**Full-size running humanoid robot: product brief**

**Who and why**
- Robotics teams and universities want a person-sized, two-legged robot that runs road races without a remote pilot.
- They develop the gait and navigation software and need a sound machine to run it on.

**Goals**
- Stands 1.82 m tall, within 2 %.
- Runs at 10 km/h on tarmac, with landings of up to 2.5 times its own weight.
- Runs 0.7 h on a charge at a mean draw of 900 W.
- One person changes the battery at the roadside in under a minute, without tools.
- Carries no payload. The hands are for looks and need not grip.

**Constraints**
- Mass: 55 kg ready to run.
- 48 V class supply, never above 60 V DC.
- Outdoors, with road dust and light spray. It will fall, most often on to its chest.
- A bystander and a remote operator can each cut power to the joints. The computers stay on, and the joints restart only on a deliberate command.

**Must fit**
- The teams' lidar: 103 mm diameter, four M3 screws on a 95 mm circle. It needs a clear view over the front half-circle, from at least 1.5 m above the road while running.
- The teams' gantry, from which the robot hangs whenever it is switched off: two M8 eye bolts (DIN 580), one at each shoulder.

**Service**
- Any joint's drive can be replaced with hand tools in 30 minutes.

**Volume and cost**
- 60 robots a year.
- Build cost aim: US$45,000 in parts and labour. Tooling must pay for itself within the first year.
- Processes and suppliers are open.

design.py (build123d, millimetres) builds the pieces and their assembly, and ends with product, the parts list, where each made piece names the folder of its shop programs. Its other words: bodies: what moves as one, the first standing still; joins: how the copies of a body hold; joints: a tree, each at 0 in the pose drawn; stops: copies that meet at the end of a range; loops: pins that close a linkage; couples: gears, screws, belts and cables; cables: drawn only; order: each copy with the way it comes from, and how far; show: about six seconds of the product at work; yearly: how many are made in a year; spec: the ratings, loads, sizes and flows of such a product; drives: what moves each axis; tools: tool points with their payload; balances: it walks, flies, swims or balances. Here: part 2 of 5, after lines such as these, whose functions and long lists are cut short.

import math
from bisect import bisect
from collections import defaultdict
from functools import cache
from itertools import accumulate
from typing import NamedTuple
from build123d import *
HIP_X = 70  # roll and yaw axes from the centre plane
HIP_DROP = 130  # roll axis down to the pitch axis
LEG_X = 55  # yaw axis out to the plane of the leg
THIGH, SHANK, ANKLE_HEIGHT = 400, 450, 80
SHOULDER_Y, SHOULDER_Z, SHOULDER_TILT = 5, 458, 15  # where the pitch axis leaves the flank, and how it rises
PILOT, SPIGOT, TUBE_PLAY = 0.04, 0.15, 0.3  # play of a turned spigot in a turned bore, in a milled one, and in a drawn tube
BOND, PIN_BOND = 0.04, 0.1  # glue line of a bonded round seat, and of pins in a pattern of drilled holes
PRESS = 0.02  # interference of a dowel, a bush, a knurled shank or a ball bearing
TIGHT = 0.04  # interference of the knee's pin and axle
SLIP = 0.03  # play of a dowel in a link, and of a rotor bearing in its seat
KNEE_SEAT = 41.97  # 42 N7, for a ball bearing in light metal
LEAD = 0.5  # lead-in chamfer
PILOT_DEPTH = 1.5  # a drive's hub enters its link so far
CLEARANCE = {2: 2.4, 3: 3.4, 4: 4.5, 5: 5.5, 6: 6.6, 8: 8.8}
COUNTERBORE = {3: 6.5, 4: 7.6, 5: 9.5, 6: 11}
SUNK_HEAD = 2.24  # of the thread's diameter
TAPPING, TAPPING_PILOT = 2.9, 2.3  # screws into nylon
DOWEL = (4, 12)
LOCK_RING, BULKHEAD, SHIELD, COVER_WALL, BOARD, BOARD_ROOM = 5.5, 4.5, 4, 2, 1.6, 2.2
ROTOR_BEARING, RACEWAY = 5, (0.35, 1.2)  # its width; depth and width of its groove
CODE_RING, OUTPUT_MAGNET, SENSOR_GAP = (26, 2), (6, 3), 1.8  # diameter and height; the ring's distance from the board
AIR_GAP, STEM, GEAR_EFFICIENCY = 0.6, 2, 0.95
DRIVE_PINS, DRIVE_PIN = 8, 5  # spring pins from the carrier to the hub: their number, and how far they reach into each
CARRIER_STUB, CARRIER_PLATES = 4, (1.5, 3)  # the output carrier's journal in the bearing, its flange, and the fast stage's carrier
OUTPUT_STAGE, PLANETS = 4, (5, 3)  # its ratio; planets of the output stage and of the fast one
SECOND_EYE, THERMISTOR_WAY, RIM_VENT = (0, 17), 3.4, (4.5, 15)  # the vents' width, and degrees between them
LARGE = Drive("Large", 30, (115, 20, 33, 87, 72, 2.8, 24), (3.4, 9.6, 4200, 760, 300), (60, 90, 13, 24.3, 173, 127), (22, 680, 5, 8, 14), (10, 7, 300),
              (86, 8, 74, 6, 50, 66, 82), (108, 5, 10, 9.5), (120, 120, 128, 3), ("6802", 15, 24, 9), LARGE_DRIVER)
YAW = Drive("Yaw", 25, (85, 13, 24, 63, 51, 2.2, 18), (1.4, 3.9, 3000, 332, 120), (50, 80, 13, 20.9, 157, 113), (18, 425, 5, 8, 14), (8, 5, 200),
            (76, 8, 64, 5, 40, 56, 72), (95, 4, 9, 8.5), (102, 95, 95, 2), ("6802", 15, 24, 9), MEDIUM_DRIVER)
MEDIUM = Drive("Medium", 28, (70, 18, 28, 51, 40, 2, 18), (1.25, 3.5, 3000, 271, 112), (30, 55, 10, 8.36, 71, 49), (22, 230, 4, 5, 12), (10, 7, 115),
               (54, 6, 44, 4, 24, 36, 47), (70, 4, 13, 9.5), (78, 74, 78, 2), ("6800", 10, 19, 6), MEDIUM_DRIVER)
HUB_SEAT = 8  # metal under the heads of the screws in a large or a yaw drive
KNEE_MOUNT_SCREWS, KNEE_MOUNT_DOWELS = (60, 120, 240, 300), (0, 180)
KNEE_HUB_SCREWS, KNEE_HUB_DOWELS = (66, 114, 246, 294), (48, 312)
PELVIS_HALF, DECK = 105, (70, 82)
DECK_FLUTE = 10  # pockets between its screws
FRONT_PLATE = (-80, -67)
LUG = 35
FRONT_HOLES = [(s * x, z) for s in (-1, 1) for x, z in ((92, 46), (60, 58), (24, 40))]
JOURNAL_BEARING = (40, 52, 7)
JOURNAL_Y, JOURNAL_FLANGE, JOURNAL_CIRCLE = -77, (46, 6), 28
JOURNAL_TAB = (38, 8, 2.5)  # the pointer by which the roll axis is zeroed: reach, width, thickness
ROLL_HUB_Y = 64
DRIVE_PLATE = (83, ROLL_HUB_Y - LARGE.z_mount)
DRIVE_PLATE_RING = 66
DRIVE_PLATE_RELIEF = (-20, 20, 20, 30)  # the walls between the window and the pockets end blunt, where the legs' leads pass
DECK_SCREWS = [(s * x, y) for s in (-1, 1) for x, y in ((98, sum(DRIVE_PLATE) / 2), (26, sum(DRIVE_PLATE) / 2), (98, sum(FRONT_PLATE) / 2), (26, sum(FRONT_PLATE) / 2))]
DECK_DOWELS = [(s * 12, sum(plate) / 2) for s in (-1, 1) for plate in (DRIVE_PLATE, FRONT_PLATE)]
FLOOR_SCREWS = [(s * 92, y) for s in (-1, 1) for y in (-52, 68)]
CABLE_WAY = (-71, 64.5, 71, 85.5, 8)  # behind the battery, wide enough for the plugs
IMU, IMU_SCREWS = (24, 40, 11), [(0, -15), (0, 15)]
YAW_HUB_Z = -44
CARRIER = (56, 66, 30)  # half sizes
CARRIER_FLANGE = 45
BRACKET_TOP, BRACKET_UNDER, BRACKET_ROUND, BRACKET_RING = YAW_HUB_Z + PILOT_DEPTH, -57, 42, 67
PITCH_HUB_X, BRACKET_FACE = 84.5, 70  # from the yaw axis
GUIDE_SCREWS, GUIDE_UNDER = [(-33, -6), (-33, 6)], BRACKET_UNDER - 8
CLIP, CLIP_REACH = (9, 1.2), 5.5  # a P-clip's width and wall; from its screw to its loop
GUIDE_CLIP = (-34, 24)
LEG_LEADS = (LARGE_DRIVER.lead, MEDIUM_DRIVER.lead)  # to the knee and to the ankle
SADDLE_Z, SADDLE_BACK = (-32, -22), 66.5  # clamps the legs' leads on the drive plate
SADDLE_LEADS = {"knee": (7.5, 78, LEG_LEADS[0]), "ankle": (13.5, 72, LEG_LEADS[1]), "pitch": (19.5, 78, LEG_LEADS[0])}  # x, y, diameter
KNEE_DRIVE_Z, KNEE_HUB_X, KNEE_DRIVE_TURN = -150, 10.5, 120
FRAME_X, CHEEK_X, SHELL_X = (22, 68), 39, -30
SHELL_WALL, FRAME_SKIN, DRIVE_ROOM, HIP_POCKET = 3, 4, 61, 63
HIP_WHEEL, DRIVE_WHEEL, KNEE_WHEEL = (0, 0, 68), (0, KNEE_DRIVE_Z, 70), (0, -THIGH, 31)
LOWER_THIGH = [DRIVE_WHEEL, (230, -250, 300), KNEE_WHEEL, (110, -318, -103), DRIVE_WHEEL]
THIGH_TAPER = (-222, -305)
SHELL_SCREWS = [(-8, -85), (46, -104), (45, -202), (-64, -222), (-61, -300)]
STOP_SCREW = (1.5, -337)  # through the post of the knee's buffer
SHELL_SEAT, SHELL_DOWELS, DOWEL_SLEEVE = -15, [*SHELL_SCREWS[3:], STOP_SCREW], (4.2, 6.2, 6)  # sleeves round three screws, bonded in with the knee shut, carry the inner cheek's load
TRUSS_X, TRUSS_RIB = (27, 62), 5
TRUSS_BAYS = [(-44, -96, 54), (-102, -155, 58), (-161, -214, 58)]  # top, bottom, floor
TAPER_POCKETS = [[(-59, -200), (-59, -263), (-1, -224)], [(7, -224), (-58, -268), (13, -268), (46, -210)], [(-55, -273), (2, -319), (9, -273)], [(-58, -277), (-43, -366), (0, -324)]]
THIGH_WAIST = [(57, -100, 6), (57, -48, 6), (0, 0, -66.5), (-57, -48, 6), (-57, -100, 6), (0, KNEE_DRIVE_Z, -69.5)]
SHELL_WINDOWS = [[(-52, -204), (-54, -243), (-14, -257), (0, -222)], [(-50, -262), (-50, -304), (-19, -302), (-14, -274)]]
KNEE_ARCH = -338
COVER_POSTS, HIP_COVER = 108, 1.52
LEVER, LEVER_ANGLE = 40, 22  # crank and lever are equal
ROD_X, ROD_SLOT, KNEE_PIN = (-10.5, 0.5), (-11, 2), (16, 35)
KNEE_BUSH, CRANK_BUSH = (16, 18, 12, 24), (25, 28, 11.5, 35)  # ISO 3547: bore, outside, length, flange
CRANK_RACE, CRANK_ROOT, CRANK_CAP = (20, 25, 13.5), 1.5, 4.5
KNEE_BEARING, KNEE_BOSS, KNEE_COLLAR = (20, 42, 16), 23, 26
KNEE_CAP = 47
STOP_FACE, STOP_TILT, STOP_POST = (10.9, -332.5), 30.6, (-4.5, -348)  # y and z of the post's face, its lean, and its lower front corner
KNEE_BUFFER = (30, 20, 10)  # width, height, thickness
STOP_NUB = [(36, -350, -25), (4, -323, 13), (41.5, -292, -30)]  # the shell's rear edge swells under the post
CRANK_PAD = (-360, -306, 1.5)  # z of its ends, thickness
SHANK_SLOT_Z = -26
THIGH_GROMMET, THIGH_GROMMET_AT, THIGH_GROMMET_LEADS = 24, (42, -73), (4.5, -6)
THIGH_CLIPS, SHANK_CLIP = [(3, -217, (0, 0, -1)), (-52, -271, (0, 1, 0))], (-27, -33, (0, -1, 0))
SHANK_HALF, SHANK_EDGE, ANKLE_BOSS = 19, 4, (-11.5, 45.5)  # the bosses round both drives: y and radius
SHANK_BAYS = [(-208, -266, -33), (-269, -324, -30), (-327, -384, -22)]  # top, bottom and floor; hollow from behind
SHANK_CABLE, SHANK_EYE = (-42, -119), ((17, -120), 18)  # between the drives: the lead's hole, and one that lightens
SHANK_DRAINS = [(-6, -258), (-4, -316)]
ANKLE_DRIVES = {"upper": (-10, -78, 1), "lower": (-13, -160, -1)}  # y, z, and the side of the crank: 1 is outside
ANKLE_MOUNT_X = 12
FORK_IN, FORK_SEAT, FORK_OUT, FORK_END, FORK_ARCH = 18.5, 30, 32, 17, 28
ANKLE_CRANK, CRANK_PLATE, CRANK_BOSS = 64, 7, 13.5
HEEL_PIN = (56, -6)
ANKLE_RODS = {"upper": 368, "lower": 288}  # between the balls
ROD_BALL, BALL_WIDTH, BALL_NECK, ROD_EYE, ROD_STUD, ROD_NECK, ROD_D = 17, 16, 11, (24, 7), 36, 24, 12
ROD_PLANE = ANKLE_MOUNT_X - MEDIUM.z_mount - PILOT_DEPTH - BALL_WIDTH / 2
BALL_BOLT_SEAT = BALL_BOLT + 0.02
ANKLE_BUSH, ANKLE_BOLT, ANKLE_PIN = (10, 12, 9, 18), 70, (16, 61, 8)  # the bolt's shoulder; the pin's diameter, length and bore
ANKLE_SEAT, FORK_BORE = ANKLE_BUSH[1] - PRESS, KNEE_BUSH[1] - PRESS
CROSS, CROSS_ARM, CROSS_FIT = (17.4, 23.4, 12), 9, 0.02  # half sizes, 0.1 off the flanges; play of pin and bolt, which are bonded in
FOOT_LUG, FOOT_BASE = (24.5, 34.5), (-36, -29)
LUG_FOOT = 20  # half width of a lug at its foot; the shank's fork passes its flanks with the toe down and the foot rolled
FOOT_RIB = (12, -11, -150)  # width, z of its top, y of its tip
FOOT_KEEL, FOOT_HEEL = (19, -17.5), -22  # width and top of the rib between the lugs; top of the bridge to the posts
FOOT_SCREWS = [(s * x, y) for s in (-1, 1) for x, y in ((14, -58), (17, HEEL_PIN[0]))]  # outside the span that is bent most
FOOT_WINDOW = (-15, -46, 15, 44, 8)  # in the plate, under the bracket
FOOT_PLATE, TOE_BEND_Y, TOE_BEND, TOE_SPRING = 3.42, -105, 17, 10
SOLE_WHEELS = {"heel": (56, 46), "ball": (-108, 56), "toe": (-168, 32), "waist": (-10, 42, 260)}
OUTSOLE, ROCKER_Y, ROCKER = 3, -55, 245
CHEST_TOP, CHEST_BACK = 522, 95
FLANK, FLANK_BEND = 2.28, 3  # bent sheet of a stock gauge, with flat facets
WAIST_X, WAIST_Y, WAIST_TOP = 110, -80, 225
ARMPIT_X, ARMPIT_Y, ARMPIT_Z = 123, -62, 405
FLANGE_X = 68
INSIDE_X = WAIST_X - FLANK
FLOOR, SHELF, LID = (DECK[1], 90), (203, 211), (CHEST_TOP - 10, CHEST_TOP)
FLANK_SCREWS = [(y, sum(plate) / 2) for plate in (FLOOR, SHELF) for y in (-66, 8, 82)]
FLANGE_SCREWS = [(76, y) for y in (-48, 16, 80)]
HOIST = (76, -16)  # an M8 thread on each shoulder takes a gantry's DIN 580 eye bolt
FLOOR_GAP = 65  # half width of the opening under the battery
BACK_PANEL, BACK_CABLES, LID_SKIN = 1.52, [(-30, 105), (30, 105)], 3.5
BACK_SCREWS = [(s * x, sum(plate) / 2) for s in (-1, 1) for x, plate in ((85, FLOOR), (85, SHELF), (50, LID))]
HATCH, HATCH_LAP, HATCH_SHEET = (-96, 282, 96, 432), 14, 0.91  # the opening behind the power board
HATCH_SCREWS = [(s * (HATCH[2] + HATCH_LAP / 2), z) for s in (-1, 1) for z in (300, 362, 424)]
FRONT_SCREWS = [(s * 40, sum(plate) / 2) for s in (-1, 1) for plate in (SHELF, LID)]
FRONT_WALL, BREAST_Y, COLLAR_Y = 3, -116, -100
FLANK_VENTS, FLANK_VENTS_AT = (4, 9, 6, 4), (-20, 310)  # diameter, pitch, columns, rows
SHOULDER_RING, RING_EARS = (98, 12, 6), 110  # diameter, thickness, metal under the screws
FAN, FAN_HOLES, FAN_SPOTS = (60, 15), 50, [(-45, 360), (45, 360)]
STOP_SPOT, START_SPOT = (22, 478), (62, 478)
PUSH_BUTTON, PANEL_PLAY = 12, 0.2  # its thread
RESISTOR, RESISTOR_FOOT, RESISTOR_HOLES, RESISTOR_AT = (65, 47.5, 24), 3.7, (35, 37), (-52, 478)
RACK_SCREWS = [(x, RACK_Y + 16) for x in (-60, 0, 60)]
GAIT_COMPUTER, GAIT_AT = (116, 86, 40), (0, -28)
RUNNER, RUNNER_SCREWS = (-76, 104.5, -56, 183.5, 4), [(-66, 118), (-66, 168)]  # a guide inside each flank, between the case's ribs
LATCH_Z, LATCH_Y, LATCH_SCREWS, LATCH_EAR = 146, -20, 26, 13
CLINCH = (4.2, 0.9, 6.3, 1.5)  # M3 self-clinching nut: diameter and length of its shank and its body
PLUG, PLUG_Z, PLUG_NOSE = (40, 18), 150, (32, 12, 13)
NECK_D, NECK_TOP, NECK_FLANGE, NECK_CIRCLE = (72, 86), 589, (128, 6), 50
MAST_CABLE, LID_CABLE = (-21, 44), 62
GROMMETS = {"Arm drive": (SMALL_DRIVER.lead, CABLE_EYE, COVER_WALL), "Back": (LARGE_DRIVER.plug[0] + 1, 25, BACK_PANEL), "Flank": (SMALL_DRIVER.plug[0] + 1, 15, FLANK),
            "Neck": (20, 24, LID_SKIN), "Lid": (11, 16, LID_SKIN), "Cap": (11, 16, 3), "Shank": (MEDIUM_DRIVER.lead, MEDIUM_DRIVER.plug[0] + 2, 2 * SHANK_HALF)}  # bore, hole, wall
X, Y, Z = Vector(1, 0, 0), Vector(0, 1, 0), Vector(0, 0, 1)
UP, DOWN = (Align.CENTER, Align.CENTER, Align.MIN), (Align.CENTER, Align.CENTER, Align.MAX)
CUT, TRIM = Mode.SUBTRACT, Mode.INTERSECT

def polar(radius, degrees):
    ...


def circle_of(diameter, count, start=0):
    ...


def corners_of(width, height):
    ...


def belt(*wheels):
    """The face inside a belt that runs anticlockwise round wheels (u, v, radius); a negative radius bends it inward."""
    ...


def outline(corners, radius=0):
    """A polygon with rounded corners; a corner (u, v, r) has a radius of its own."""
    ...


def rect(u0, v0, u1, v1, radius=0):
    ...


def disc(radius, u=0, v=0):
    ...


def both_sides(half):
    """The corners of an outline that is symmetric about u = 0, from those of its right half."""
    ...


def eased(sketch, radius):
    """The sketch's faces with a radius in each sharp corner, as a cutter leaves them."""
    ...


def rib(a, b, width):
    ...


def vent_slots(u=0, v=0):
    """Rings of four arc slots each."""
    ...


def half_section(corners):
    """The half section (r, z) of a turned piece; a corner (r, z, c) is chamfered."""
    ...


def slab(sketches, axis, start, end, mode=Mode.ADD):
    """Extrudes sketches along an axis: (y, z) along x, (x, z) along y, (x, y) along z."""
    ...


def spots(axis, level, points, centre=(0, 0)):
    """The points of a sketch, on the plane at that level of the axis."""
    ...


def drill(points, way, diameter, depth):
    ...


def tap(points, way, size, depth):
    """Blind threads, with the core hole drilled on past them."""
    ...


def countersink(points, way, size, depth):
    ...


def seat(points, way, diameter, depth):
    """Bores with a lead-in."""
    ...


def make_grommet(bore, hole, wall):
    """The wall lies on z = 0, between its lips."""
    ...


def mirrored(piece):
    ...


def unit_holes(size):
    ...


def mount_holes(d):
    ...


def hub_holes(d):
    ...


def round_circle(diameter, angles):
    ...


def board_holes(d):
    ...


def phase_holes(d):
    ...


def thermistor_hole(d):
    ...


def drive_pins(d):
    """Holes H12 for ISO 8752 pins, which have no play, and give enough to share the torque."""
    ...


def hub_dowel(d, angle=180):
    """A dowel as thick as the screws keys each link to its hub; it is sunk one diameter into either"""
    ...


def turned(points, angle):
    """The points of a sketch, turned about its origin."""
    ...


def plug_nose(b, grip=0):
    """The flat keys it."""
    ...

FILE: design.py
def make_drive_plug(b):
    """Moulded on its lead; its shoulder lies on z = 0"""
    diameter, length, nose, *_ = b.plug
    with BuildPart() as plug:
        revolve(half_section([(0, 0), (diameter / 2, 0), (diameter / 2, 0.6 * length), (b.lead / 2 + 0.5, length), (0, length)]), Axis.Z)
        slab(plug_nose(b, PRESS), "z", 0, -nose)
        chamfer(plug.edges().group_by(Axis.Z)[0], LEAD)
    return plug.part


def make_driver_board(d):
    """The bare board, encoder side down, with a notch for the thermistor's wires"""
    b, flipped = d.board, lambda holes: [(u, -v) for u, v in holes]
    with BuildPart() as board:
        slab(disc(b.diameter / 2), "z", 0, BOARD)
        drill(spots("z", 0, [*flipped(phase_holes(d)), *b.supply]), Z, b.phases[0], BOARD)
        drill(spots("z", 0, flipped(board_holes(d))), Z, d.shell[3] + 0.2, BOARD)
        slab(rib(thermistor_hole(d), (-b.diameter, 0), THERMISTOR_WAY), "z", 0, BOARD, CUT)
    return board.part


def make_stator(d):
    outside, stack, length, bore, _, rim, slots = d.motor
    tall, coil = (length - stack) / 2, (outside / 2 - rim, bore / 2 + 1.3)
    top, bottom = d.z_stack, d.z_stack - stack
    with BuildPart() as stator:
        revolve(half_section([(bore / 2, top), (coil[1], top), (coil[1], top + tall, 1), (coil[0], top + tall, 1), (coil[0], top), (outside / 2, top), (outside / 2, bottom),
                              (coil[0], bottom), (coil[0], bottom - tall, 1), (coil[1], bottom - tall, 1), (coil[1], bottom), (bore / 2, bottom)]), Axis.Z)
        with Locations((0, 0, top)), PolarLocations(bore / 2, slots):
            Box(2.4, 1.2, stack, align=DOWN, mode=CUT)
    return stator.part


def make_rotor(d):
    with BuildPart() as rotor:
        slab(disc(d.motor[3] / 2 - AIR_GAP) - disc(d.motor[4] / 2), "z", d.z_stack + 2, d.z_stack - d.motor[1] - 2)
    return rotor.part


def gear_sizes(d):
    """Pitch radii of the ring gear and of the fast sun, and where the fast stage begins."""
    teeth = 0.44 * d.bearing[1] - 1
    return teeth, round(teeth / (d.ratio / OUTPUT_STAGE - 1), 1), d.z_planets - d.teeth[0] - CARRIER_PLATES[1]


def carrier_boss(d):
    """Radius of the boss round the centre thread."""
    return d.gears[3] / 2 + 2


def make_ring_gear(d):
    """Bonded in, since the hot housing would let go of a press fit."""
    with BuildPart() as gear:
        slab(disc((d.bearing[1] - BOND) / 2 - 2) - disc(gear_sizes(d)[0]), "z", d.z_bulkhead, d.z_gears - 0.3)
    return gear.part


def make_planet_carrier(d):
    """Both stages' carriers and planets, and the output sun. The hub's pins and centre thread end inside the bearing, clear of the gears"""
    (teeth, fast, stage), thread = gear_sizes(d), d.gears[3]
    slow, between = teeth / (OUTPUT_STAGE - 1), d.z_planets - d.teeth[0]
    planets = lambda sun, count: [disc((teeth - sun) / 2 - 0.4, *p) for p in circle_of(teeth + sun, count)]
    with BuildPart() as carrier:
        revolve(half_section([(0, d.z_gears + thread), (carrier_boss(d), d.z_gears + thread), (carrier_boss(d), d.z_joint), (d.bearing[0] / 2, d.z_joint, LEAD), (d.bearing[0] / 2, d.z_gears),
                              (d.hub[5] / 2, d.z_gears), (d.hub[5] / 2, d.z_planets), (slow, d.z_planets), (slow, stage), (0, stage)]), Axis.Z)
        slab(planets(slow, PLANETS[0]), "z", d.z_planets, between)
        slab(belt(*[(*p, fast) for p in circle_of(teeth + fast, PLANETS[1])]), "z", between - 0.5, stage)
        slab(planets(fast, PLANETS[1]), "z", stage, stage - d.teeth[1])
        drill(spots("z", d.z_joint, drive_pins(d)), -Z, d.gears[2], DRIVE_PIN)
        drill([(0, 0, d.z_gears + thread)], -Z, thread, thread + 1)
        drill([(0, 0, d.z_gears)], -Z, STEM - PRESS / 2, d.gears[0])
    return carrier.part


def make_sun_gear(d):
    """Its knurled shank is relieved under the front bearing."""
    (_, sun, stage), shank, free = gear_sizes(d), (d.shaft[3] + PRESS) / 2, d.z_front_bearing - ROTOR_BEARING
    with BuildPart() as gear:
        revolve(half_section([(1.3, stage - 0.2), (sun, stage - 0.2), (sun, d.z_front_bearing), (shank - 0.1, d.z_front_bearing), (shank - 0.1, free), (shank, free), (shank, free - 14, 0.4), (1.3, free - 14)]), Axis.Z)
    return gear.part


def stem_length(d):
    """The pin that carries the output's magnet through the hollow shaft"""
    return math.floor(d.z_planets - d.z_board - SENSOR_GAP)


# ================================================================ pelvis and hips
def make_deck():
    with BuildPart() as deck:
        slab(rect(-PELVIS_HALF, FRONT_PLATE[0], PELVIS_HALF, DRIVE_PLATE[1], 3), "z", *DECK)
        slab([rect(s * 13, -63, s * 83, 61, 10) for s in (-1, 1)] + [rect(*CABLE_WAY)], "z", *DECK, CUT)
        slab([rect(s * 70, -42, s * 99, 58, 7) for s in (-1, 1)], "z", *DECK, CUT)
        slab([rib((s * 39, sum(plate) / 2), (s * 85, sum(plate) / 2), DECK_FLUTE) for s in (-1, 1) for plate in (DRIVE_PLATE, (FRONT_PLATE[0], -63))], "z", DECK[0] + 3, DECK[1], CUT)
        drill(spots("z", DECK[1], DECK_SCREWS), -Z, CLEARANCE[5], 12)
        drill(spots("z", DECK[1], DECK_SCREWS), -Z, COUNTERBORE[5], 6)
        drill(spots("z", DECK[1], DECK_DOWELS), -Z, DOWEL[0] + PRESS, 12)
        drill(spots("z", DECK[1], FLOOR_SCREWS), -Z, 5, 12)
        drill(spots("z", DECK[1], IMU_SCREWS), -Z, CLEARANCE[3], 12)
        drill(spots("z", DECK[1], IMU_SCREWS), -Z, COUNTERBORE[3], 6)
    return deck.part


def deck_holes(plate):
    """Threads and dowel holes in the top edge of the plate that lies between these y."""
    tap(spots("z", DECK[0], [p for p in DECK_SCREWS if plate[0] < p[1] < plate[1]]), -Z, 5, 11.5)
    drill(spots("z", DECK[0], [p for p in DECK_DOWELS if plate[0] < p[1] < plate[1]]), -Z, DOWEL[0] - PRESS / 2, 8)


def make_drive_plate():
    """Carries both roll drives"""
    centres = [(s * HIP_X, 0) for s in (-1, 1)]
    with BuildPart() as plate:
        slab(belt((-HIP_X, 0, DRIVE_PLATE_RING), (0, -44, -10), (HIP_X, 0, DRIVE_PLATE_RING), (PELVIS_HALF - 2, DECK[0] - 2, 2), (2 - PELVIS_HALF, DECK[0] - 2, 2)), "y", *DRIVE_PLATE)
        slab([disc(DRIVE_ROOM + 1, *c) for c in centres] + [rect(*DRIVE_PLATE_RELIEF)], "y", DRIVE_PLATE[0], DRIVE_PLATE[1] - HUB_SEAT, CUT)
        slab(outline([(-34, 52), (0, 10), (34, 52)], 5), "y", *DRIVE_PLATE, CUT)
        seat(spots("y", DRIVE_PLATE[1], centres), -Y, LARGE.nose, HUB_SEAT)
        drill([p for c in centres for p in spots("y", DRIVE_PLATE[1], turned(mount_holes(LARGE), 90), c)], -Y, CLEARANCE[5], HUB_SEAT)
        tap([(0, DRIVE_PLATE[0], sum(SADDLE_Z) / 2)], Y, 3, 10)
        deck_holes(DRIVE_PLATE)
    return plate.part


def make_front_plate():
    """Its two lugs carry the front journals of the yaw carriers."""
    centres, inner = [(s * HIP_X, 0) for s in (-1, 1)], HIP_X - LUG
    with BuildPart() as plate:
        slab(belt((-HIP_X, 0, LUG), (10 - inner + 7, 14, -10), (inner - 17, 14, -10), (HIP_X, 0, LUG), (PELVIS_HALF - 1, DECK[0] - 1, 1), (1 - PELVIS_HALF, DECK[0] - 1, 1)), "y", *FRONT_PLATE)
        slab([rect(-100, 32, 100, 52, 6), rect(-88, 40, -36, 65, 6), rect(36, 40, 88, 65, 6)], "y", FRONT_PLATE[0] + 3, FRONT_PLATE[1], CUT)
        seat(spots("y", FRONT_PLATE[0], centres), Y, JOURNAL_BEARING[1] - PRESS, JOURNAL_Y + JOURNAL_BEARING[2] - FRONT_PLATE[0])
        drill(spots("y", FRONT_PLATE[0], centres), Y, JOURNAL_BEARING[1] - 4, 13)
        drill(spots("y", FRONT_PLATE[0], FRONT_HOLES), Y, CLEARANCE[3], 13)
        deck_holes(FRONT_PLATE)
    return plate.part


def make_journal():
    """The front journal of a yaw carrier; its flange lies on z = 0, with the pointer on +x."""
    length, r = PILOT_DEPTH - CARRIER[1] - JOURNAL_Y, JOURNAL_BEARING[0] / 2
    (flange, top), (reach, wide, thick) = JOURNAL_FLANGE, JOURNAL_TAB
    with BuildPart() as journal:
        revolve(half_section([(0, top), (flange / 2, top), (flange / 2, 0), (r, 0), (r, -length, LEAD), (0, -length)]), Axis.Z)
        slab(eased(disc(flange / 2 + 0.5) + rib((0, 0), (reach - wide / 2, 0), wide), 4), "z", top - thick, top)
        seat([(0, 0, top)], -Z, 17, length + top)
        drill(spots("z", top, circle_of(JOURNAL_CIRCLE, 4)), -Z, CLEARANCE[4], length + top)
        drill(spots("z", top, circle_of(JOURNAL_CIRCLE, 4)), -Z, COUNTERBORE[4], top)
    return journal.part


def make_yaw_carrier():
    """A box on the roll drive's hub, with a floor for the yaw drive."""
    (wide, long, high), rear = CARRIER, ROLL_HUB_Y + PILOT_DEPTH
    wall, floor = ROLL_HUB_Y - HUB_SEAT, YAW_HUB_Z - YAW.z_mount
    blend = math.sqrt((CARRIER_FLANGE + 5) ** 2 - (high + 5) ** 2) + 0.01
    with BuildPart() as carrier:
        slab(outline(both_sides([(wide, -long, 16), (wide, rear, 8)])), "z", -high, high)
        slab(belt(*[wheel for s in (1, -1) for wheel in ((s * blend, s * (high + 5), -5), (0, 0, CARRIER_FLANGE), (-s * blend, s * (high + 5), -5), (-s * 44, s * high, 0), (-s * 44, -s * high, 0))]), "y", wall, rear)
        room = outline(both_sides([(17, -53, 4), (25, 5 - long, 10), (wide - 3.5, 5 - long, 12), (wide - 3.5, wall, 12)]))
        slab(room, "z", floor, high, CUT)
        slab(room, "z", floor - HUB_SEAT, -high, CUT)
        seat([(0, 0, floor)], -Z, YAW.nose, HUB_SEAT)
        drill(spots("z", floor, turned(mount_holes(YAW), 90)), -Z, CLEARANCE[4], HUB_SEAT)
        slab([rect(s * 6, 2, s * 30, 24, 4) for s in (-1, 1)], "x", -wide, wide, CUT)
        seat([(0, rear, 0)], -Y, LARGE.hub[0], PILOT_DEPTH)
        slab(rect(-22, floor + 2, 22, 20, 8), "y", wall, rear, CUT)
        drill(spots("y", rear, turned(hub_holes(LARGE), 90)), -Y, CLEARANCE[6], rear - wall)
        drill(spots("y", rear, hub_dowel(LARGE, -90)), -Y, LARGE.hub[3] + SLIP, rear - wall)
        drill(spots("y", -long, turned(hub_holes(LARGE), 90)), Y, 11, 14)  # for the screws and the driver
        seat([(0, -long, 0)], Y, JOURNAL_BEARING[0] + SPIGOT, PILOT_DEPTH)
        tap(spots("y", PILOT_DEPTH - long, circle_of(JOURNAL_CIRCLE, 4)), Y, 4, 9)
    return carrier.part


def make_hip_bracket():
    """From the yaw drive's hub out and down to a ring round the pitch drive."""
    mount, axis = PITCH_HUB_X + LARGE.z_mount, (0, -HIP_DROP)
    saddle = BRACKET_UNDER - 19
    with BuildPart() as bracket:
        slab(outline([(-BRACKET_ROUND, BRACKET_TOP), (-BRACKET_ROUND, BRACKET_UNDER), (-2, BRACKET_UNDER, 7), (8, saddle), (mount, saddle), (mount, -HIP_DROP - BRACKET_RING),
                      (BRACKET_FACE, -HIP_DROP - BRACKET_RING), (BRACKET_FACE, -63), (BRACKET_ROUND, BRACKET_TOP)]), "y", -BRACKET_RING, BRACKET_RING)
        slab(belt((*axis, BRACKET_RING), (BRACKET_ROUND - 4, BRACKET_TOP - 4, 4), (4 - BRACKET_ROUND, BRACKET_TOP - 4, 4)), "x", -BRACKET_ROUND, BRACKET_FACE, TRIM)
        slab(belt((0, 0, BRACKET_ROUND), (BRACKET_FACE, -BRACKET_RING - 25, 0), (BRACKET_FACE, BRACKET_RING + 25, 0)), "z", BRACKET_TOP, -HIP_DROP - BRACKET_RING, TRIM)
        slab(disc(DRIVE_ROOM + 0.5, *axis), "x", -BRACKET_ROUND, mount, CUT)
        slab(disc(HIP_POCKET, *axis), "x", mount + HUB_SEAT, BRACKET_FACE, CUT)
        seat(spots("x", mount, [axis]), X, LARGE.nose, HUB_SEAT)
        drill(spots("x", mount, turned(mount_holes(LARGE), 90), axis), X, CLEARANCE[5], HUB_SEAT)
        seat([(0, 0, BRACKET_TOP)], -Z, YAW.hub[0], PILOT_DEPTH)
        drill(spots("z", YAW_HUB_Z, hub_holes(YAW)), -Z, CLEARANCE[5], HUB_SEAT)
        drill(spots("z", YAW_HUB_Z - HUB_SEAT, hub_holes(YAW)), -Z, COUNTERBORE[5], 30)
        drill(spots("z", YAW_HUB_Z, hub_dowel(YAW, 0)), -Z, YAW.hub[3] + SLIP, YAW.hub[3] + 1)
        drill([(0, 0, YAW_HUB_Z)], -Z, YAW.hub[4], 34)
        drill(spots("z", YAW_HUB_Z, GUIDE_SCREWS), -Z, 3, YAW_HUB_Z - BRACKET_UNDER)
    return bracket.part


def make_cable_guide():
    """The black block under a hip bracket's inner end; its rear end carries the clip of the leads to the knee and the ankle."""
    with BuildPart() as guide:
        slab(rect(-BRACKET_ROUND - 2, -30, -8, 30, 8), "z", BRACKET_UNDER, GUIDE_UNDER)
        slab(rect(-BRACKET_ROUND - 5, -26, -BRACKET_ROUND - 0.5, 26, 2), "z", BRACKET_TOP - 4, GUIDE_UNDER)
        drill(spots("z", GUIDE_UNDER, GUIDE_SCREWS), Z, CLEARANCE[3], 8)
        drill(spots("z", GUIDE_UNDER, GUIDE_SCREWS), Z, COUNTERBORE[3], 4)
        drill([(GUIDE_CLIP[0], s * GUIDE_CLIP[1], GUIDE_UNDER) for s in (-1, 1)], Z, TAPPING_PILOT, 8)
    return guide.part


def clip_leads(leads):
    """x and z of the leads in a P-clip, which holds them one above the other."""
    return [(CLIP_REACH + leads[0] / 2, CLIP[1] + top - lead / 2) for lead, top in zip(leads, accumulate(leads))]


def make_cable_clip(*leads):
    """A P-clip, shut; it lies on z = 0 with its screw at the origin, and its leads run along y."""
    (wide, wall), centres = CLIP, clip_leads(leads)
    wheels = [(*c, lead / 2 + wall) for c, lead in zip(centres, leads)]
    with BuildPart() as clip:
        slab([belt(*wheels) if leads[1:] else disc(wheels[0][2], *centres[0]), rect(-wide / 2, 0, centres[0][0], 2 * wall)], "y", -wide / 2, wide / 2)
        slab([disc(lead / 2 - 0.1, *c) for c, lead in zip(centres, leads)], "y", -wide, wide, CUT)
        drill([(0, 0, 0)], Z, CLEARANCE[3], 2 * wall)
    return clip.part


def make_lead_saddle():
    """Presses the six leads that flex with the hips against the drive plate"""
    x, y, lead = SADDLE_LEADS["pitch"]
    wide, plate = x + lead / 2 + 2, DRIVE_PLATE[0]
    with BuildPart() as saddle:
        slab(outline(both_sides([(wide, SADDLE_BACK, 10), (wide, plate)])), "z", *SADDLE_Z)
        for s in (-1, 1):
            slab([rib((s * x, y), (s * x, plate), lead - 0.2) for x, y, lead in SADDLE_LEADS.values()], "z", *SADDLE_Z, CUT)
        drill([(0, SADDLE_BACK, sum(SADDLE_Z) / 2)], Y, CLEARANCE[3], plate - SADDLE_BACK)
    return saddle.part


# ================================================================ thigh
def truss_bay(top, bottom, flip):
    """Two triangles either side of a diagonal rib."""
    a, b = TRUSS_X[::flip]
    shift = TRUSS_RIB * 0.6 * flip
    return [outline([(a + shift, top), (b, top), (b, bottom + TRUSS_RIB)], 3.4), outline([(a, top - TRUSS_RIB), (a, bottom), (b - shift, bottom)], 3.4)]


def knee_bearing_seat(side):
    seat([(side * CHEEK_X, 0, -THIGH)], -side * X, KNEE_SEAT, KNEE_BEARING[2])
    drill([(side * CHEEK_X, 0, -THIGH)], -side * X, KNEE_BEARING[1] - 5, CHEEK_X - FRAME_X[0])


def thigh_clip_faces():
    """Under each clip on the left frame's outside, with x toward its lead."""
    (top, low), rise = THIGH_TAPER, FRAME_X[1] - CHEEK_X
    shares = [min(max((z - low) / (top - low), 0), 1) for _, z, _ in THIGH_CLIPS]
    return [Plane((CHEEK_X + rise * share, y, z), x_dir=way, z_dir=(top - low, 0, -rise) if 0 < share < 1 else X) for (y, z, way), share in zip(THIGH_CLIPS, shares)]


def make_thigh_grommet():
    """Split; it grips the leads to the knee and the ankle"""
    with BuildPart() as grommet:
        add(make_grommet(LEG_LEADS[1], THIGH_GROMMET + 2 * TIGHT, FRAME_SKIN))
        slab(disc(LEG_LEADS[1]), "z", -1.5, FRAME_SKIN + 1.5)
        slab([disc(lead / 2, x) for lead, x in zip(LEG_LEADS, THIGH_GROMMET_LEADS)], "z", -2, FRAME_SKIN + 2, CUT)
    return grommet.part


@cache
def make_left_thigh_frame():
    """The outer truss: hip hub, knee drive's seat, and the knee's outer cheek."""
    (inner, outer), hub, mount = FRAME_X, PITCH_HUB_X - LEG_X, KNEE_HUB_X - LARGE.z_mount
    drive, posts, bosses = (0, KNEE_DRIVE_Z), circle_of(COVER_POSTS, 4), [disc(5.5, *p) for p in SHELL_SCREWS]
    with BuildPart() as frame:
        slab(belt(HIP_WHEEL, *LOWER_THIGH), "x", inner, outer)
        slab(outline([(0, 100), (0, -THIGH - 50), (CHEEK_X, -THIGH - 50), (CHEEK_X, THIGH_TAPER[1], 80), (outer, THIGH_TAPER[0], 30), (outer, 100)]), "y", -100, 100, TRIM)
        fillet([e for e in frame.edges() if e.bounding_box().min.X > inner + 1 and e.bounding_box().size.Z > 0.01], 4)
        slab(eased(disc(HIP_POCKET) - [rib(p, (p[0] * 2, p[1] * 2), 8) for p in posts], 5), "x", hub + HUB_SEAT, outer, CUT)
        slab(disc(HIP_POCKET), "x", outer - HIP_COVER, outer, CUT)
        tap(spots("x", outer - HIP_COVER, posts), -X, 3, 6)
        seat([(inner, 0, 0)], X, LARGE.hub[0], hub - inner)
        drill([(hub, 0, 0)], X, LARGE.hub[4] + 10, HUB_SEAT)
        drill(spots("x", hub, hub_holes(LARGE)), X, CLEARANCE[6], HUB_SEAT)
        drill(spots("x", hub, hub_dowel(LARGE)), X, LARGE.hub[3] + SLIP, HUB_SEAT)
        slab(eased(disc(HIP_POCKET) - disc(LARGE.hub[0] / 2 + 3) - [rib((0, 0), (p[0] * 2, p[1] * 2), 8) for p in posts], 5), "x", inner, hub + HUB_SEAT - FRAME_SKIN, CUT)
        slab(disc(HIP_POCKET, *drive), "x", mount, outer, CUT)
        slab(eased(disc(DRIVE_WHEEL[2] - FRAME_SKIN, *drive) - bosses, 5), "x", inner, mount - HUB_SEAT, CUT)
        seat(spots("x", mount, [drive]), -X, LARGE.nose, HUB_SEAT)
        drill(spots("x", mount, mount_holes(LARGE) + turned(round_circle(LARGE.mount[0], KNEE_MOUNT_SCREWS), KNEE_DRIVE_TURN), drive), -X, CLEARANCE[5], HUB_SEAT)
        drill(spots("x", mount, turned(round_circle(LARGE.mount[0], KNEE_MOUNT_DOWELS), KNEE_DRIVE_TURN), drive), -X, LARGE.mount[1] + SLIP, HUB_SEAT)
        slab(belt(*THIGH_WAIST), "x", inner, outer - FRAME_SKIN, CUT)
        slab(outline([(-60, -42), (-60, -104), (-26, -73)], 6), "x", outer - FRAME_SKIN, outer, CUT)
        drill([(outer, *THIGH_GROMMET_AT)], -X, THIGH_GROMMET, FRAME_SKIN)
        for face in thigh_clip_faces():
            tap([face.origin], -face.z_dir, 3, 7)
        slab([outline(p, 5) for p in TAPER_POCKETS], "x", inner, outer, CUT)
        for k, (top, bottom, floor) in enumerate(TRUSS_BAYS):
            slab(truss_bay(top, bottom, (-1) ** k), "y", -floor, -100, CUT)
            if k < 2:
                slab(truss_bay(top, bottom, (-1) ** k), "y", floor, 100, CUT)
        slab(rect(44, 10, 58, 38, 5), "y", -48, -100, CUT)
        slab(outline([(TRUSS_X[0], -231), (56, -231), (TRUSS_X[0], -284)], 3.4), "y", -56, -100, CUT)
        tap(spots("x", inner, [*SHELL_SCREWS, STOP_SCREW]), X, 4, 9.5)
        drill(spots("x", inner, SHELL_DOWELS), X, DOWEL_SLEEVE[1] + PIN_BOND, DOWEL_SLEEVE[2] / 2)
        knee_bearing_seat(1)
    return frame.part


def make_right_thigh_frame():
    return mirrored(make_left_thigh_frame())


@cache
def make_left_thigh_shell():
    """The inner box round the crank and the rod, and the knee's inner cheek."""
    floor, top, arch = SHELL_X + SHELL_WALL, FRAME_X[0], FRAME_X[0] - 1.5
    with BuildPart() as shell:
        slab(belt(*LOWER_THIGH[:-2], *STOP_NUB), "x", SHELL_X, top)
        fillet(shell.edges().group_by(Axis.X)[0], SHELL_WALL)
        room = belt(*[(y, z, r - SHELL_WALL) for y, z, r in LOWER_THIGH[:-1]])
        slab(eased(room - [disc(5.5, *p) for p in SHELL_SCREWS], 6.5), "x", floor, top, CUT)
        slab(outline([(-20, -THIGH - 50), (100, -THIGH - 50), (100, -262), (-20, -222)]), "x", floor, top, CUT)  # the shank folds into the open back
        slab(rect(-100, -THIGH - 50, 0, KNEE_ARCH - 24), "x", floor, top, CUT)
        slab([belt((-1, KNEE_ARCH - arch, arch), (-1, -THIGH, arch)), rect(-1, -THIGH, top + 1, KNEE_ARCH)], "y", -100, -20, CUT)
        slab(disc(25, 0, -THIGH), "x", -CHEEK_X, -top)
        slab(stop_post(), "x", floor, top)
        slab(rect(STOP_FACE[0] - 3, STOP_POST[1], 30, -300), "x", KNEE_BUFFER[0] / 2 + 1, top, CUT)  # the upper crank's bolt passes here
        knee_bearing_seat(-1)
        slab([outline(w, 5) for w in SHELL_WINDOWS] + vent_slots(0, KNEE_DRIVE_Z), "x", SHELL_X, floor, CUT)
        drill(spots("x", SHELL_X, [*SHELL_SCREWS, STOP_SCREW]), X, CLEARANCE[4], top - SHELL_X)
        drill(spots("x", SHELL_X, [*SHELL_SCREWS, STOP_SCREW]), X, COUNTERBORE[4], SHELL_SEAT - SHELL_X)
        drill(spots("x", top, SHELL_DOWELS), -X, DOWEL_SLEEVE[1] + PIN_BOND, DOWEL_SLEEVE[2] / 2 + 0.5)
    return shell.part


def make_right_thigh_shell():
    return mirrored(make_left_thigh_shell())


def make_hip_cover():
    with BuildPart() as cover:
        slab(disc(HIP_POCKET - 0.4) - vent_slots(), "z", 0, HIP_COVER)
        drill(spots("z", 0, circle_of(COVER_POSTS, 4)), Z, CLEARANCE[3], HIP_COVER)
    return cover.part


def stop_post():
    (front, foot), (y, z) = STOP_POST, STOP_FACE
    low, high = ((y + u, z + v) for u, v in (polar(reach, 90 - STOP_TILT) for reach in (-12, 11)))
    return outline([(front, foot, 3), (low[0], foot, 2), (*low, 7), (*high, 1), (front, high[1], 3)])


def make_knee_buffer():
    """Its back lies on z = 0."""
    wide, high, thick = KNEE_BUFFER
    with BuildPart() as buffer:
        slab(rect(-wide / 2, -high / 2, wide / 2, high / 2, 3), "z", 0, thick)
    return buffer.part


def make_crank_pad():
    """A strip in the hollow of the frame's rear edge; its side lies on x = 0."""
    (y, z, hollow), (low, high, thick) = LOWER_THIGH[3], CRANK_PAD
    with BuildPart() as pad:
        slab((disc(-hollow, y, z) - disc(-hollow - thick, y, z)) & rect(0, low, y, high), "x", 0, CHEEK_X - FRAME_X[0] - 4)
    return pad.part

def make_knee_crank():
    """Lies on the hub at z = 0, with its pin on +x in one piece with it; the cap's thread ends short of the pin's root"""
    top, pin = HUB_SEAT + CRANK_RACE[2] - 0.3, (CRANK_RACE[0] - BOND) / 2
    with BuildPart() as crank:
        slab(belt((0, 0, LARGE.hub[0] / 2 + 3), (LEVER, 0, 18)), "z", -PILOT_DEPTH, HUB_SEAT)
        slab(disc(pin, LEVER), "z", HUB_SEAT, top)
        fillet([e for e in crank.edges().filter_by(GeomType.CIRCLE) if abs(e.radius - pin) + abs(e.arc_center.Z - HUB_SEAT) < 0.01], CRANK_ROOT)
        seat([(0, 0, -PILOT_DEPTH)], Z, LARGE.hub[0], PILOT_DEPTH)
        drill([(0, 0, 0)], Z, LARGE.hub[4] - 14, HUB_SEAT)
        countersink(spots("z", HUB_SEAT, hub_holes(LARGE) + round_circle(LARGE.hub[2], KNEE_HUB_SCREWS)), -Z, 6, HUB_SEAT)
        drill(spots("z", 0, hub_dowel(LARGE) + round_circle(LARGE.hub[2], KNEE_HUB_DOWELS)), Z, LARGE.hub[3] + SLIP, HUB_SEAT)
        tap([(LEVER, 0, top)], -Z, 6, 9)
    return crank.part


def make_crank_race(stock=0):
    """Hardened and ground; its chamfer clears the root of the crank's pin"""
    bore, outside, length = CRANK_RACE
    with BuildPart() as race:
        revolve(half_section([(bore / 2, 0, CRANK_ROOT), ((outside + stock) / 2, 0), ((outside + stock) / 2, length, LEAD + stock / 2), (bore / 2, length)]), Axis.Z)
    return race.part


def make_crank_cap():
    """Clamps the race on the crank's pin, on which it lies at z = 0, and keeps the rod's eye on"""
    hole, race, rim = CLEARANCE[6] / 2, CRANK_RACE[1] / 2, CRANK_BUSH[1] / 2 + 1.5
    with BuildPart() as cap:
        revolve(half_section([(hole, 0), (race, 0), (race, LEAD), (rim, LEAD), (rim, CRANK_CAP, LEAD), (SUNK_HEAD * 3, CRANK_CAP), (hole, CRANK_CAP - SUNK_HEAD * 3 + hole)]), Axis.Z)
    return cap.part


def make_knee_rod():
    """Its lower end is set forward, so that it passes the knee axle in a deep crouch"""
    length, half = THIGH + KNEE_DRIVE_Z, (ROD_X[1] - ROD_X[0]) / 2
    with BuildPart() as rod:
        slab(belt((0, 0, 20), (-40, -31, -30), (-43.5, 13 - length, -30), (0, -length, 15), (32.5, 33 - length, -30), (36, -35, -30)), "x", -half, half)
        for z, bush in ((0, CRANK_BUSH), (-length, KNEE_BUSH)):
            for side in (-1, 1):
                seat([(side * half, 0, z)], -side * X, bush[1] - PRESS, 2 * half)
    return rod.part


def make_knee_axle():
    """It is pressed through the shank as far as its collar."""
    half, r, collar = CHEEK_X - 0.3, KNEE_BEARING[0] / 2, KNEE_COLLAR / 2
    with BuildPart() as axle:
        revolve(half_section([(3.4, -half + 16), (4, -half + 16), (4, -half), (r, -half, 0.8), (r, SHANK_HALF), (collar, SHANK_HALF), (collar, KNEE_BOSS), (r, KNEE_BOSS),
                              (r, half, 0.8), (4, half), (4, half - 16), (3.4, half - 16)]), Axis.Z)
    return axle.part


def make_knee_cap():
    """Clamps a knee bearing's inner ring, on which it lies at z = 0."""
    with BuildPart() as cap:
        revolve(half_section([(CLEARANCE[8] / 2, 0), (13, 0), (13, 0.6), (KNEE_CAP / 2, 0.6), (KNEE_CAP / 2, 2.5), (17, 5.5), (SUNK_HEAD * 4, 5.5), (CLEARANCE[8] / 2, 5.5 - SUNK_HEAD * 4 + CLEARANCE[8] / 2)]), Axis.Z)
    return cap.part


# ================================================================ shank, ankle and foot
LEVER_PIN = polar(LEVER, 90 + LEVER_ANGLE)
SHANK_CLIP_FACE = Plane((SHANK_HALF, *SHANK_CLIP[:2]), x_dir=SHANK_CLIP[2], z_dir=X)


@cache
def make_left_shank():
    upper, lower = ((ANKLE_BOSS[0], z, ANKLE_BOSS[1]) for _, z, _ in ANKLE_DRIVES.values())
    slot, ankle = sum(ROD_SLOT) / 2, (0, -SHANK)
    with BuildPart() as shank:
        slab(belt((*LEVER_PIN, 15), (-135, 0, -100), upper, lower, (*ankle, FORK_END), (96, -235, -80), lower, upper, (50, -22, -28), (0, 0, 22)), "x", -FORK_OUT, FORK_OUT)
        slab(outline(both_sides([(FORK_OUT, -SHANK - 30), (FORK_OUT, 48 - SHANK, 30), (SHANK_HALF, 72 - SHANK, 40), (SHANK_HALF, 70)])), "y", -70, 70, TRIM)
        fillet([e for e in shank.edges() if e.bounding_box().size.Z > 0.01], SHANK_EDGE)
        slab(disc(KNEE_COLLAR / 2), "x", -KNEE_BOSS, 0)
        slab(rib((slot, SHANK_SLOT_Z), (slot, 70), ROD_SLOT[1] - ROD_SLOT[0]), "y", -70, 70, CUT)
        slab(belt((0, FORK_ARCH - SHANK, FORK_IN), (0, -SHANK - 30, FORK_IN)), "y", -70, 70, CUT)
        for top, bottom, floor in SHANK_BAYS:
            slab(rect(SHANK_EDGE - SHANK_HALF, bottom, SHANK_HALF - SHANK_EDGE, top, 7), "y", floor, 70, CUT)
        drill(spots("x", SHANK_HALF, [SHANK_CABLE]), -X, *GROMMETS["Shank"][1:])
        drill(spots("x", SHANK_HALF, SHANK_EYE[:1]), -X, SHANK_EYE[1], 2 * SHANK_HALF)
        drill(spots("x", SHANK_HALF, SHANK_DRAINS), -X, CLEARANCE[4], 2 * SHANK_HALF)
        tap([SHANK_CLIP_FACE.origin], -X, 3, 7)
        seat([(SHANK_HALF, 0, 0)], -X, KNEE_BEARING[0] - TIGHT, 2 * KNEE_BOSS)
        seat(spots("x", -SHANK_HALF, [LEVER_PIN]), X, KNEE_PIN[0] - TIGHT, KNEE_PIN[1])
        drill(spots("x", -SHANK_HALF, [LEVER_PIN]), X, 9, 2 * SHANK_HALF)  # for a drift
        for y, z, side in ANKLE_DRIVES.values():
            drill([(side * ANKLE_MOUNT_X, y, z)], -side * X, MEDIUM.shell[0] + 0.8, ANKLE_MOUNT_X + SHANK_HALF)
            seat([(side * ANKLE_MOUNT_X, y, z)], side * X, MEDIUM.nose, SHANK_HALF)
            drill(spots("x", side * ANKLE_MOUNT_X, mount_holes(MEDIUM), (y, z)), side * X, CLEARANCE[4], SHANK_HALF)
        for side in (-1, 1):
            drill([(side * FORK_OUT, *ankle)], -side * X, KNEE_BUSH[1] + 4, FORK_OUT - FORK_SEAT)
            seat([(side * FORK_SEAT, *ankle)], -side * X, FORK_BORE, FORK_SEAT - FORK_IN)
    return shank.part


def make_right_shank():
    return mirrored(make_left_shank())


def make_ankle_crank():
    """Lies on the hub at z = 0, with a boss for the rod's bolt on +x."""
    hub = MEDIUM.hub[0] / 2 + 2
    with BuildPart() as crank:
        slab(belt((0, 0, hub), (47, -43, -30), (ANKLE_CRANK, 0, 10), (47, 43, -30)), "z", -PILOT_DEPTH, CRANK_PLATE)
        slab(disc(9, ANKLE_CRANK), "z", CRANK_PLATE, CRANK_BOSS)
        seat([(0, 0, -PILOT_DEPTH)], Z, MEDIUM.hub[0], PILOT_DEPTH)
        drill([(0, 0, 0)], Z, 31, CRANK_PLATE)
        countersink(spots("z", CRANK_PLATE, hub_holes(MEDIUM)), -Z, 4, CRANK_PLATE)
        drill(spots("z", 0, hub_dowel(MEDIUM)), Z, MEDIUM.hub[3] + SLIP, CRANK_PLATE)
        drill([(ANKLE_CRANK, 0, CRANK_BOSS)], -Z, BALL_BOLT_SEAT, CRANK_BOSS + PILOT_DEPTH)
    return crank.part


def make_ankle_rod(which):
    """From the upper ball at z = 0 downward."""
    top, bottom = -ROD_NECK, ROD_NECK - ANKLE_RODS[which]
    with BuildPart() as rod:
        slab(disc(ROD_D / 2), "z", top, bottom)
        tap([(0, 0, top)], -Z, 8, 16)
        tap([(0, 0, bottom)], Z, 8, 16)
    return rod.part


def make_ankle_cross():
    (wide, long, half), arm = CROSS, CROSS_ARM
    with BuildPart() as cross:
        slab(outline(both_sides([(arm, -long, 1), (arm, -half, 5), (wide, -half, 1), (wide, half, 1), (arm, half, 5), (arm, long, 1)])), "z", -half, half)
        slab(belt((0, 0, half), (long, -arm, 0), (long, arm, 0), (0, 0, half), (-long, arm, 0), (-long, -arm, 0)), "x", -wide, wide, TRIM)
        seat([(wide, 0, 0)], -X, ANKLE_PIN[0] + CROSS_FIT, 2 * wide)
        seat([(0, -long, 0)], Y, ANKLE_BUSH[0] + CROSS_FIT, 2 * long)
    return cross.part


def make_ankle_pin():
    """Its axis is z; the roll bolt crosses it along y, and so keeps it in."""
    r, half, bore = (size / 2 for size in ANKLE_PIN)
    with BuildPart() as pin:
        revolve(half_section([(bore, -half), (r, -half, 0.8), (r, half, 0.8), (bore, half)]), Axis.Z)
        drill([(0, r, 0)], -Y, ANKLE_BUSH[0] + 0.2, 2 * r)
    return pin.part


def make_foot_bracket():
    """Two lugs for the roll axis, two posts for the rods, and a rib that carries the push-off from the toe, under the cross, to the posts."""
    (under, top), (near, far), (pin_y, pin_z) = FOOT_BASE, FOOT_LUG, HEEL_PIN
    posts, (wide, crest, tip) = ROD_PLANE - BALL_WIDTH / 2, FOOT_RIB
    toe = under + (TOE_BEND_Y - tip) * math.tan(math.radians(TOE_SPRING))
    with BuildPart() as bracket:
        slab(outline([(TOE_BEND_Y + 6, under), (pin_y + 8, under), (pin_y + 8, pin_z + 8, 7.5), (pin_y - 8, pin_z + 8, 7.5), (pin_y - 8, FOOT_HEEL, 5), (far, FOOT_HEEL, 5), (far, 20), (near, 20), (near, top, 5),
                      (-near, top, 5), (-near, 20), (-far, 20), (-far, top, 7), (-62, top, 20), (TOE_BEND_Y + 6, under + 2.5)]), "x", -posts, posts)
        slab(outline(both_sides([(wide / 2, TOE_BEND_Y), (wide / 2, TOE_BEND_Y + 10, 10), (posts, -58, 10), (posts, pin_y + 8, 3)])), "z", under, 20, TRIM)
        slab(eased(rect(-40, FOOT_HEEL, 40, 30) - belt((0, 0, 12.5), (-LUG_FOOT, FOOT_HEEL, 0), (LUG_FOOT, FOOT_HEEL, 0)), 5), "y", -far - 7, far + 5, CUT)
        slab(outline(both_sides([(near, FOOT_KEEL[1], 5), (near, crest), (far - 1, crest), (far - 1, under)])), "x", -FOOT_KEEL[0] / 2, FOOT_KEEL[0] / 2)
        slab(outline([(-far, under), (TOE_BEND_Y, under, TOE_BEND), (tip, toe), (tip, toe + 4, 2), (-far - 20, crest, 30), (-far, crest)]), "x", -wide / 2, wide / 2)
        slab(rib((0, -4), (0, 20), ANKLE_BUSH[3] + 3), "y", pin_y - 8, pin_y + 8, CUT)  # way in for the roll bolt's nut
        seat([(0, far, 0)], -Y, ANKLE_SEAT, 2 * far)
        drill([(posts, pin_y, pin_z)], -X, BALL_BOLT_SEAT, 2 * posts)
        drill(spots("z", under, FOOT_SCREWS[::2]), Z, 5, top - under)
        tap(spots("z", under, FOOT_SCREWS[1::2]), Z, 5, 8)
    return bracket.part


def sole_outline(inset):
    (heel_y, heel), (ball_y, ball), (toe_y, toe), (waist_y, waist, hollow) = SOLE_WHEELS.values()
    side = [(0, ball_y, ball - inset), (waist + hollow, waist_y, -hollow - inset)]
    return belt((0, toe_y, toe - inset), *side, (0, heel_y, heel - inset), (-side[1][0], *side[1][1:]), side[0])


def toe_line(z):
    """Corners of a line at that height, which rises at the toe."""
    return [(120, z), (TOE_BEND_Y, z, TOE_BEND + FOOT_BASE[0] - z), (TOE_BEND_Y - 120, z + 120 * math.tan(math.radians(TOE_SPRING)))]


def rocker(lift):
    """All that lies above the tread, lifted by so much."""
    return belt((ROCKER_Y, ROCKER - ANKLE_HEIGHT, ROCKER - lift), (150, lift - ANKLE_HEIGHT, 0), (400, ROCKER, 0))


def make_foot_plate():
    with BuildPart() as plate:
        slab(sole_outline(13) - rect(*FOOT_WINDOW), "z", -ANKLE_HEIGHT, 0)
        slab(outline(toe_line(FOOT_BASE[0]) + [(c[0], c[1] - (FOOT_PLATE / math.cos(math.radians(TOE_SPRING)) - FOOT_PLATE) * (c[0] < TOE_BEND_Y), *c[2:]) for c in toe_line(FOOT_BASE[0] - FOOT_PLATE)[::-1]]), "x", -60, 60, TRIM)
        drill(spots("z", FOOT_BASE[0], FOOT_SCREWS), -Z, CLEARANCE[5], FOOT_PLATE)
    return plate.part


@cache
def sole_body():
    """Flares toward the road, which also gives the mould its draft."""
    with BuildPart() as body:
        loft([Pos(0, 0, z) * sole_outline(inset) for z, inset in ((-ANKLE_HEIGHT - 1, -1), (-55, 1.5), (-15, 9))])
    return body.part


def make_midsole():
    top = FOOT_BASE[0] - FOOT_PLATE
    with BuildPart() as sole:
        add(sole_body())
        slab(rocker(OUTSOLE), "x", -70, 70, TRIM)
        slab(outline(toe_line(top) + [(TOE_BEND_Y - 120, 20), (120, 20)]), "x", -70, 70, CUT)
        with Locations(*spots("z", top, FOOT_SCREWS)):
            Cone(5.5, 6, 4, align=DOWN, mode=CUT)
    return sole.part


def make_outsole():
    with BuildPart() as tread:
        add(sole_body())
        slab(rocker(0) - rocker(OUTSOLE), "x", -70, 70, TRIM)
    return tread.part


# ================================================================ chest
def flank_x(z):
    """The outside of the left flank at that height."""
    if z <= ARMPIT_Z:
        return WAIST_X + (ARMPIT_X - WAIST_X) * max(z - WAIST_TOP, 0) / (ARMPIT_Z - WAIST_TOP)
    return ARMPIT_X - (z - ARMPIT_Z) * math.tan(math.radians(SHOULDER_TILT))


def flank_y(z):
    """The flank's front edge at that height."""
    return WAIST_Y + (ARMPIT_Y - WAIST_Y) * min(max(z - WAIST_TOP, 0) / (ARMPIT_Z - WAIST_TOP), 1)


FLANK_LINE = [(flank_x(z), z) for z in (FLOOR[0], WAIST_TOP, ARMPIT_Z, CHEST_TOP)] + [(FLANGE_X, CHEST_TOP)]
SHOULDER_FACE = Plane((flank_x(SHOULDER_Z), SHOULDER_Y, SHOULDER_Z), x_dir=Y, z_dir=X.rotate(Axis.Y, -SHOULDER_TILT))
SHOULDER_CABLE, VENT_FACE = (Plane((flank_x(z), y, z), x_dir=Y, z_dir=(ARMPIT_Z - WAIST_TOP, 0, WAIST_X - ARMPIT_X)) for y, z in ((30, 380), FLANK_VENTS_AT))  # under the shoulder
LATCH_HOLES = [(LATCH_Y + 22, LATCH_Z + s * LATCH_SCREWS / 2) for s in (-1, 1)]


def bent_strip(line, thickness, radius):
    """The section of a sheet whose outside follows the line, with the metal to its left."""
    points = [Vector(*p) for p in line]
    ways = [(b - a).normalized() for a, b in zip(points, points[1:])]
    outside, inside = [], []
    for k, point in enumerate(points):
        before, after = ways[max(k - 1, 0)], ways[min(k, len(ways) - 1)]
        left, turn = Z.cross(before + after) / (1 + before.dot(after)), before.cross(after).Z
        inner = point + left * thickness
        outside.append((point.X, point.Y, (radius + thickness * (turn > 0)) * (abs(turn) > 1e-9)))
        inside.append((inner.X, inner.Y, (radius + thickness * (turn < 0)) * (abs(turn) > 1e-9)))
    return outline(outside + inside[::-1])


@cache
def make_left_flank():
    with BuildPart() as flank:
        slab(bent_strip(FLANK_LINE, FLANK, FLANK_BEND), "y", WAIST_Y, CHEST_BACK)
        slab(outline([(WAIST_Y, WAIST_TOP), (ARMPIT_Y, ARMPIT_Z), (ARMPIT_Y, CHEST_TOP + 1), (WAIST_Y - 1, CHEST_TOP + 1)]), "x", 0, ARMPIT_X + 1, CUT)
        drill(spots("x", WAIST_X, FLANK_SCREWS), -X, CLEARANCE[4], FLANK)
        drill(spots("x", WAIST_X, LATCH_HOLES), -X, CLINCH[0], FLANK)
        drill(spots("x", WAIST_X, RUNNER_SCREWS), -X, CLEARANCE[3], FLANK)
        with Locations(VENT_FACE), GridLocations(FLANK_VENTS[1], *FLANK_VENTS[1:]):
            Cylinder(FLANK_VENTS[0] / 2, FLANK, align=DOWN, mode=CUT)
        drill(spots("z", CHEST_TOP, FLANGE_SCREWS), -Z, CLEARANCE[4], FLANK)
        drill(spots("z", CHEST_TOP, [HOIST]), -Z, CLEARANCE[8], FLANK)
        drill([SHOULDER_CABLE.origin], -SHOULDER_CABLE.z_dir, *GROMMETS["Flank"][1:])
        drill([SHOULDER_FACE.origin], -SHOULDER_FACE.z_dir, MEDIUM.nose + 0.6, FLANK)
        drill([SHOULDER_FACE.from_local_coords(p) for p in mount_holes(MEDIUM) + circle_of(RING_EARS, 4, 45)], -SHOULDER_FACE.z_dir, CLEARANCE[4], FLANK)
    return flank.part


def make_right_flank():
    return mirrored(make_left_flank())


def edge_threads(plate):
    """Threads for the flanks, the back panel and the front cover in the edges of the plate between these z."""
    here = lambda points: [p for p in points if plate[0] < p[1] < plate[1]]
    for side in (-1, 1):
        if here(FLANK_SCREWS):
            tap(spots("x", side * INSIDE_X, here(FLANK_SCREWS)), -side * X, 4, 9.5)
    tap(spots("y", CHEST_BACK, here(BACK_SCREWS)), -Y, 4, 10)
    if here(FRONT_SCREWS):
        tap(spots("y", WAIST_Y if plate is SHELF else COLLAR_Y + FRONT_WALL, here(FRONT_SCREWS)), Y, 3, 8)


def make_floor():
    """The battery slides on its two arms."""
    with BuildPart() as floor:
        slab(rect(-INSIDE_X, WAIST_Y, INSIDE_X, CHEST_BACK, 1), "z", *FLOOR)
        slab([outline(both_sides([(FLOOR_GAP, WAIST_Y - 1), (FLOOR_GAP, -68, 4), (80, -68, 8), (80, -36, 4), (94, -36, 8), (94, 54, 8)])), rect(*CABLE_WAY)], "z", *FLOOR, CUT)
        countersink(spots("z", FLOOR[1], FLOOR_SCREWS), -Z, 5, 8)
        edge_threads(FLOOR)
    return floor.part


def make_shelf():
    """Over the battery; carries the electronics. Its cable way is open behind, for the leads of the back panel"""
    with BuildPart() as shelf:
        slab(rect(-INSIDE_X, WAIST_Y, INSIDE_X, CHEST_BACK, 1), "z", *SHELF)
        slab(rect(-94, -66, 94, 28, 8), "z", SHELF[0], SHELF[1] - 3.5, CUT)
        slab([rect(-42, -58, 42, 20, 8), rect(-76, 60, 76, CHEST_BACK + 1)] + [rect(s * 58, -62, s * 90, 22, 8) for s in (-1, 1)], "z", *SHELF, CUT)
        slab(rect(-94, 52, 94, 78, 8), "z", *SHELF, CUT)
        drill(spots("z", SHELF[1], unit_holes(GAIT_COMPUTER), GAIT_AT), -Z, CLEARANCE[3], 8)
        drill(spots("z", SHELF[1], RACK_SCREWS), -Z, 4, 8)
        edge_threads(SHELF)
    return shelf.part


def make_lid():
    """The chest's top; the flanks' flanges lie in its rebates."""
    half, front = flank_x(CHEST_TOP) - 5.5, COLLAR_Y + FRONT_WALL
    with BuildPart() as lid:
        slab(outline(both_sides([(47, front, 2), (half - 1, ARMPIT_Y - 5, 2), (half, CHEST_BACK, 2)])), "z", *LID)
        slab([rect(s * (FLANGE_X - 0.5), -100, s * 100, 100) for s in (-1, 1)], "z", LID[1] - FLANK, LID[1], CUT)
        slab(outline(both_sides([(32, front + 6), (69, ARMPIT_Y), (69, CHEST_BACK - 14)]), 8), "z", LID[0], LID[1] - LID_SKIN, CUT)
        for side in (-1, 1):
            drill(spots("z", LID[1], [(side * x, y) for x, y in FLANGE_SCREWS]), -Z, 4, 10)
            drill([(side * HOIST[0], HOIST[1], LID[1])], -Z, 8, 10)
        drill(spots("z", LID[1], circle_of(NECK_CIRCLE, 4, 45)), -Z, CLEARANCE[5], 10)
        drill([(0, 0, LID[1])], -Z, GROMMETS["Neck"][1], 10)
        drill([(0, LID_CABLE, LID[1])], -Z, GROMMETS["Lid"][1], 10)
        edge_threads(LID)
    return lid.part


def fan_holes():
    return [(x + u, z + v) for x, z in FAN_SPOTS for u, v in corners_of(FAN_HOLES, FAN_HOLES)]


def resistor_holes():
    return [(RESISTOR_AT[0] + u, RESISTOR_AT[1] + v) for u, v in corners_of(*RESISTOR_HOLES)]


def make_back_panel():
    """Its leads hang free while it goes on, and are then connected through the hatch."""
    with BuildPart() as panel:
        slab(outline(both_sides(FLANK_LINE[:4]), 2) - rect(*HATCH, 8), "y", CHEST_BACK, CHEST_BACK + BACK_PANEL)
        for points, diameter in ((BACK_SCREWS + resistor_holes(), CLEARANCE[4]), ([STOP_SPOT], 16 + PANEL_PLAY), ([START_SPOT], PUSH_BUTTON + PANEL_PLAY),
                                 ([(u, PLUG_Z) for u, _ in unit_holes(PLUG)], CLEARANCE[3]), (BACK_CABLES, GROMMETS["Back"][1]), (HATCH_SCREWS, CLINCH[0])):
            drill(spots("y", CHEST_BACK, points), Y, diameter, BACK_PANEL)
    return panel.part
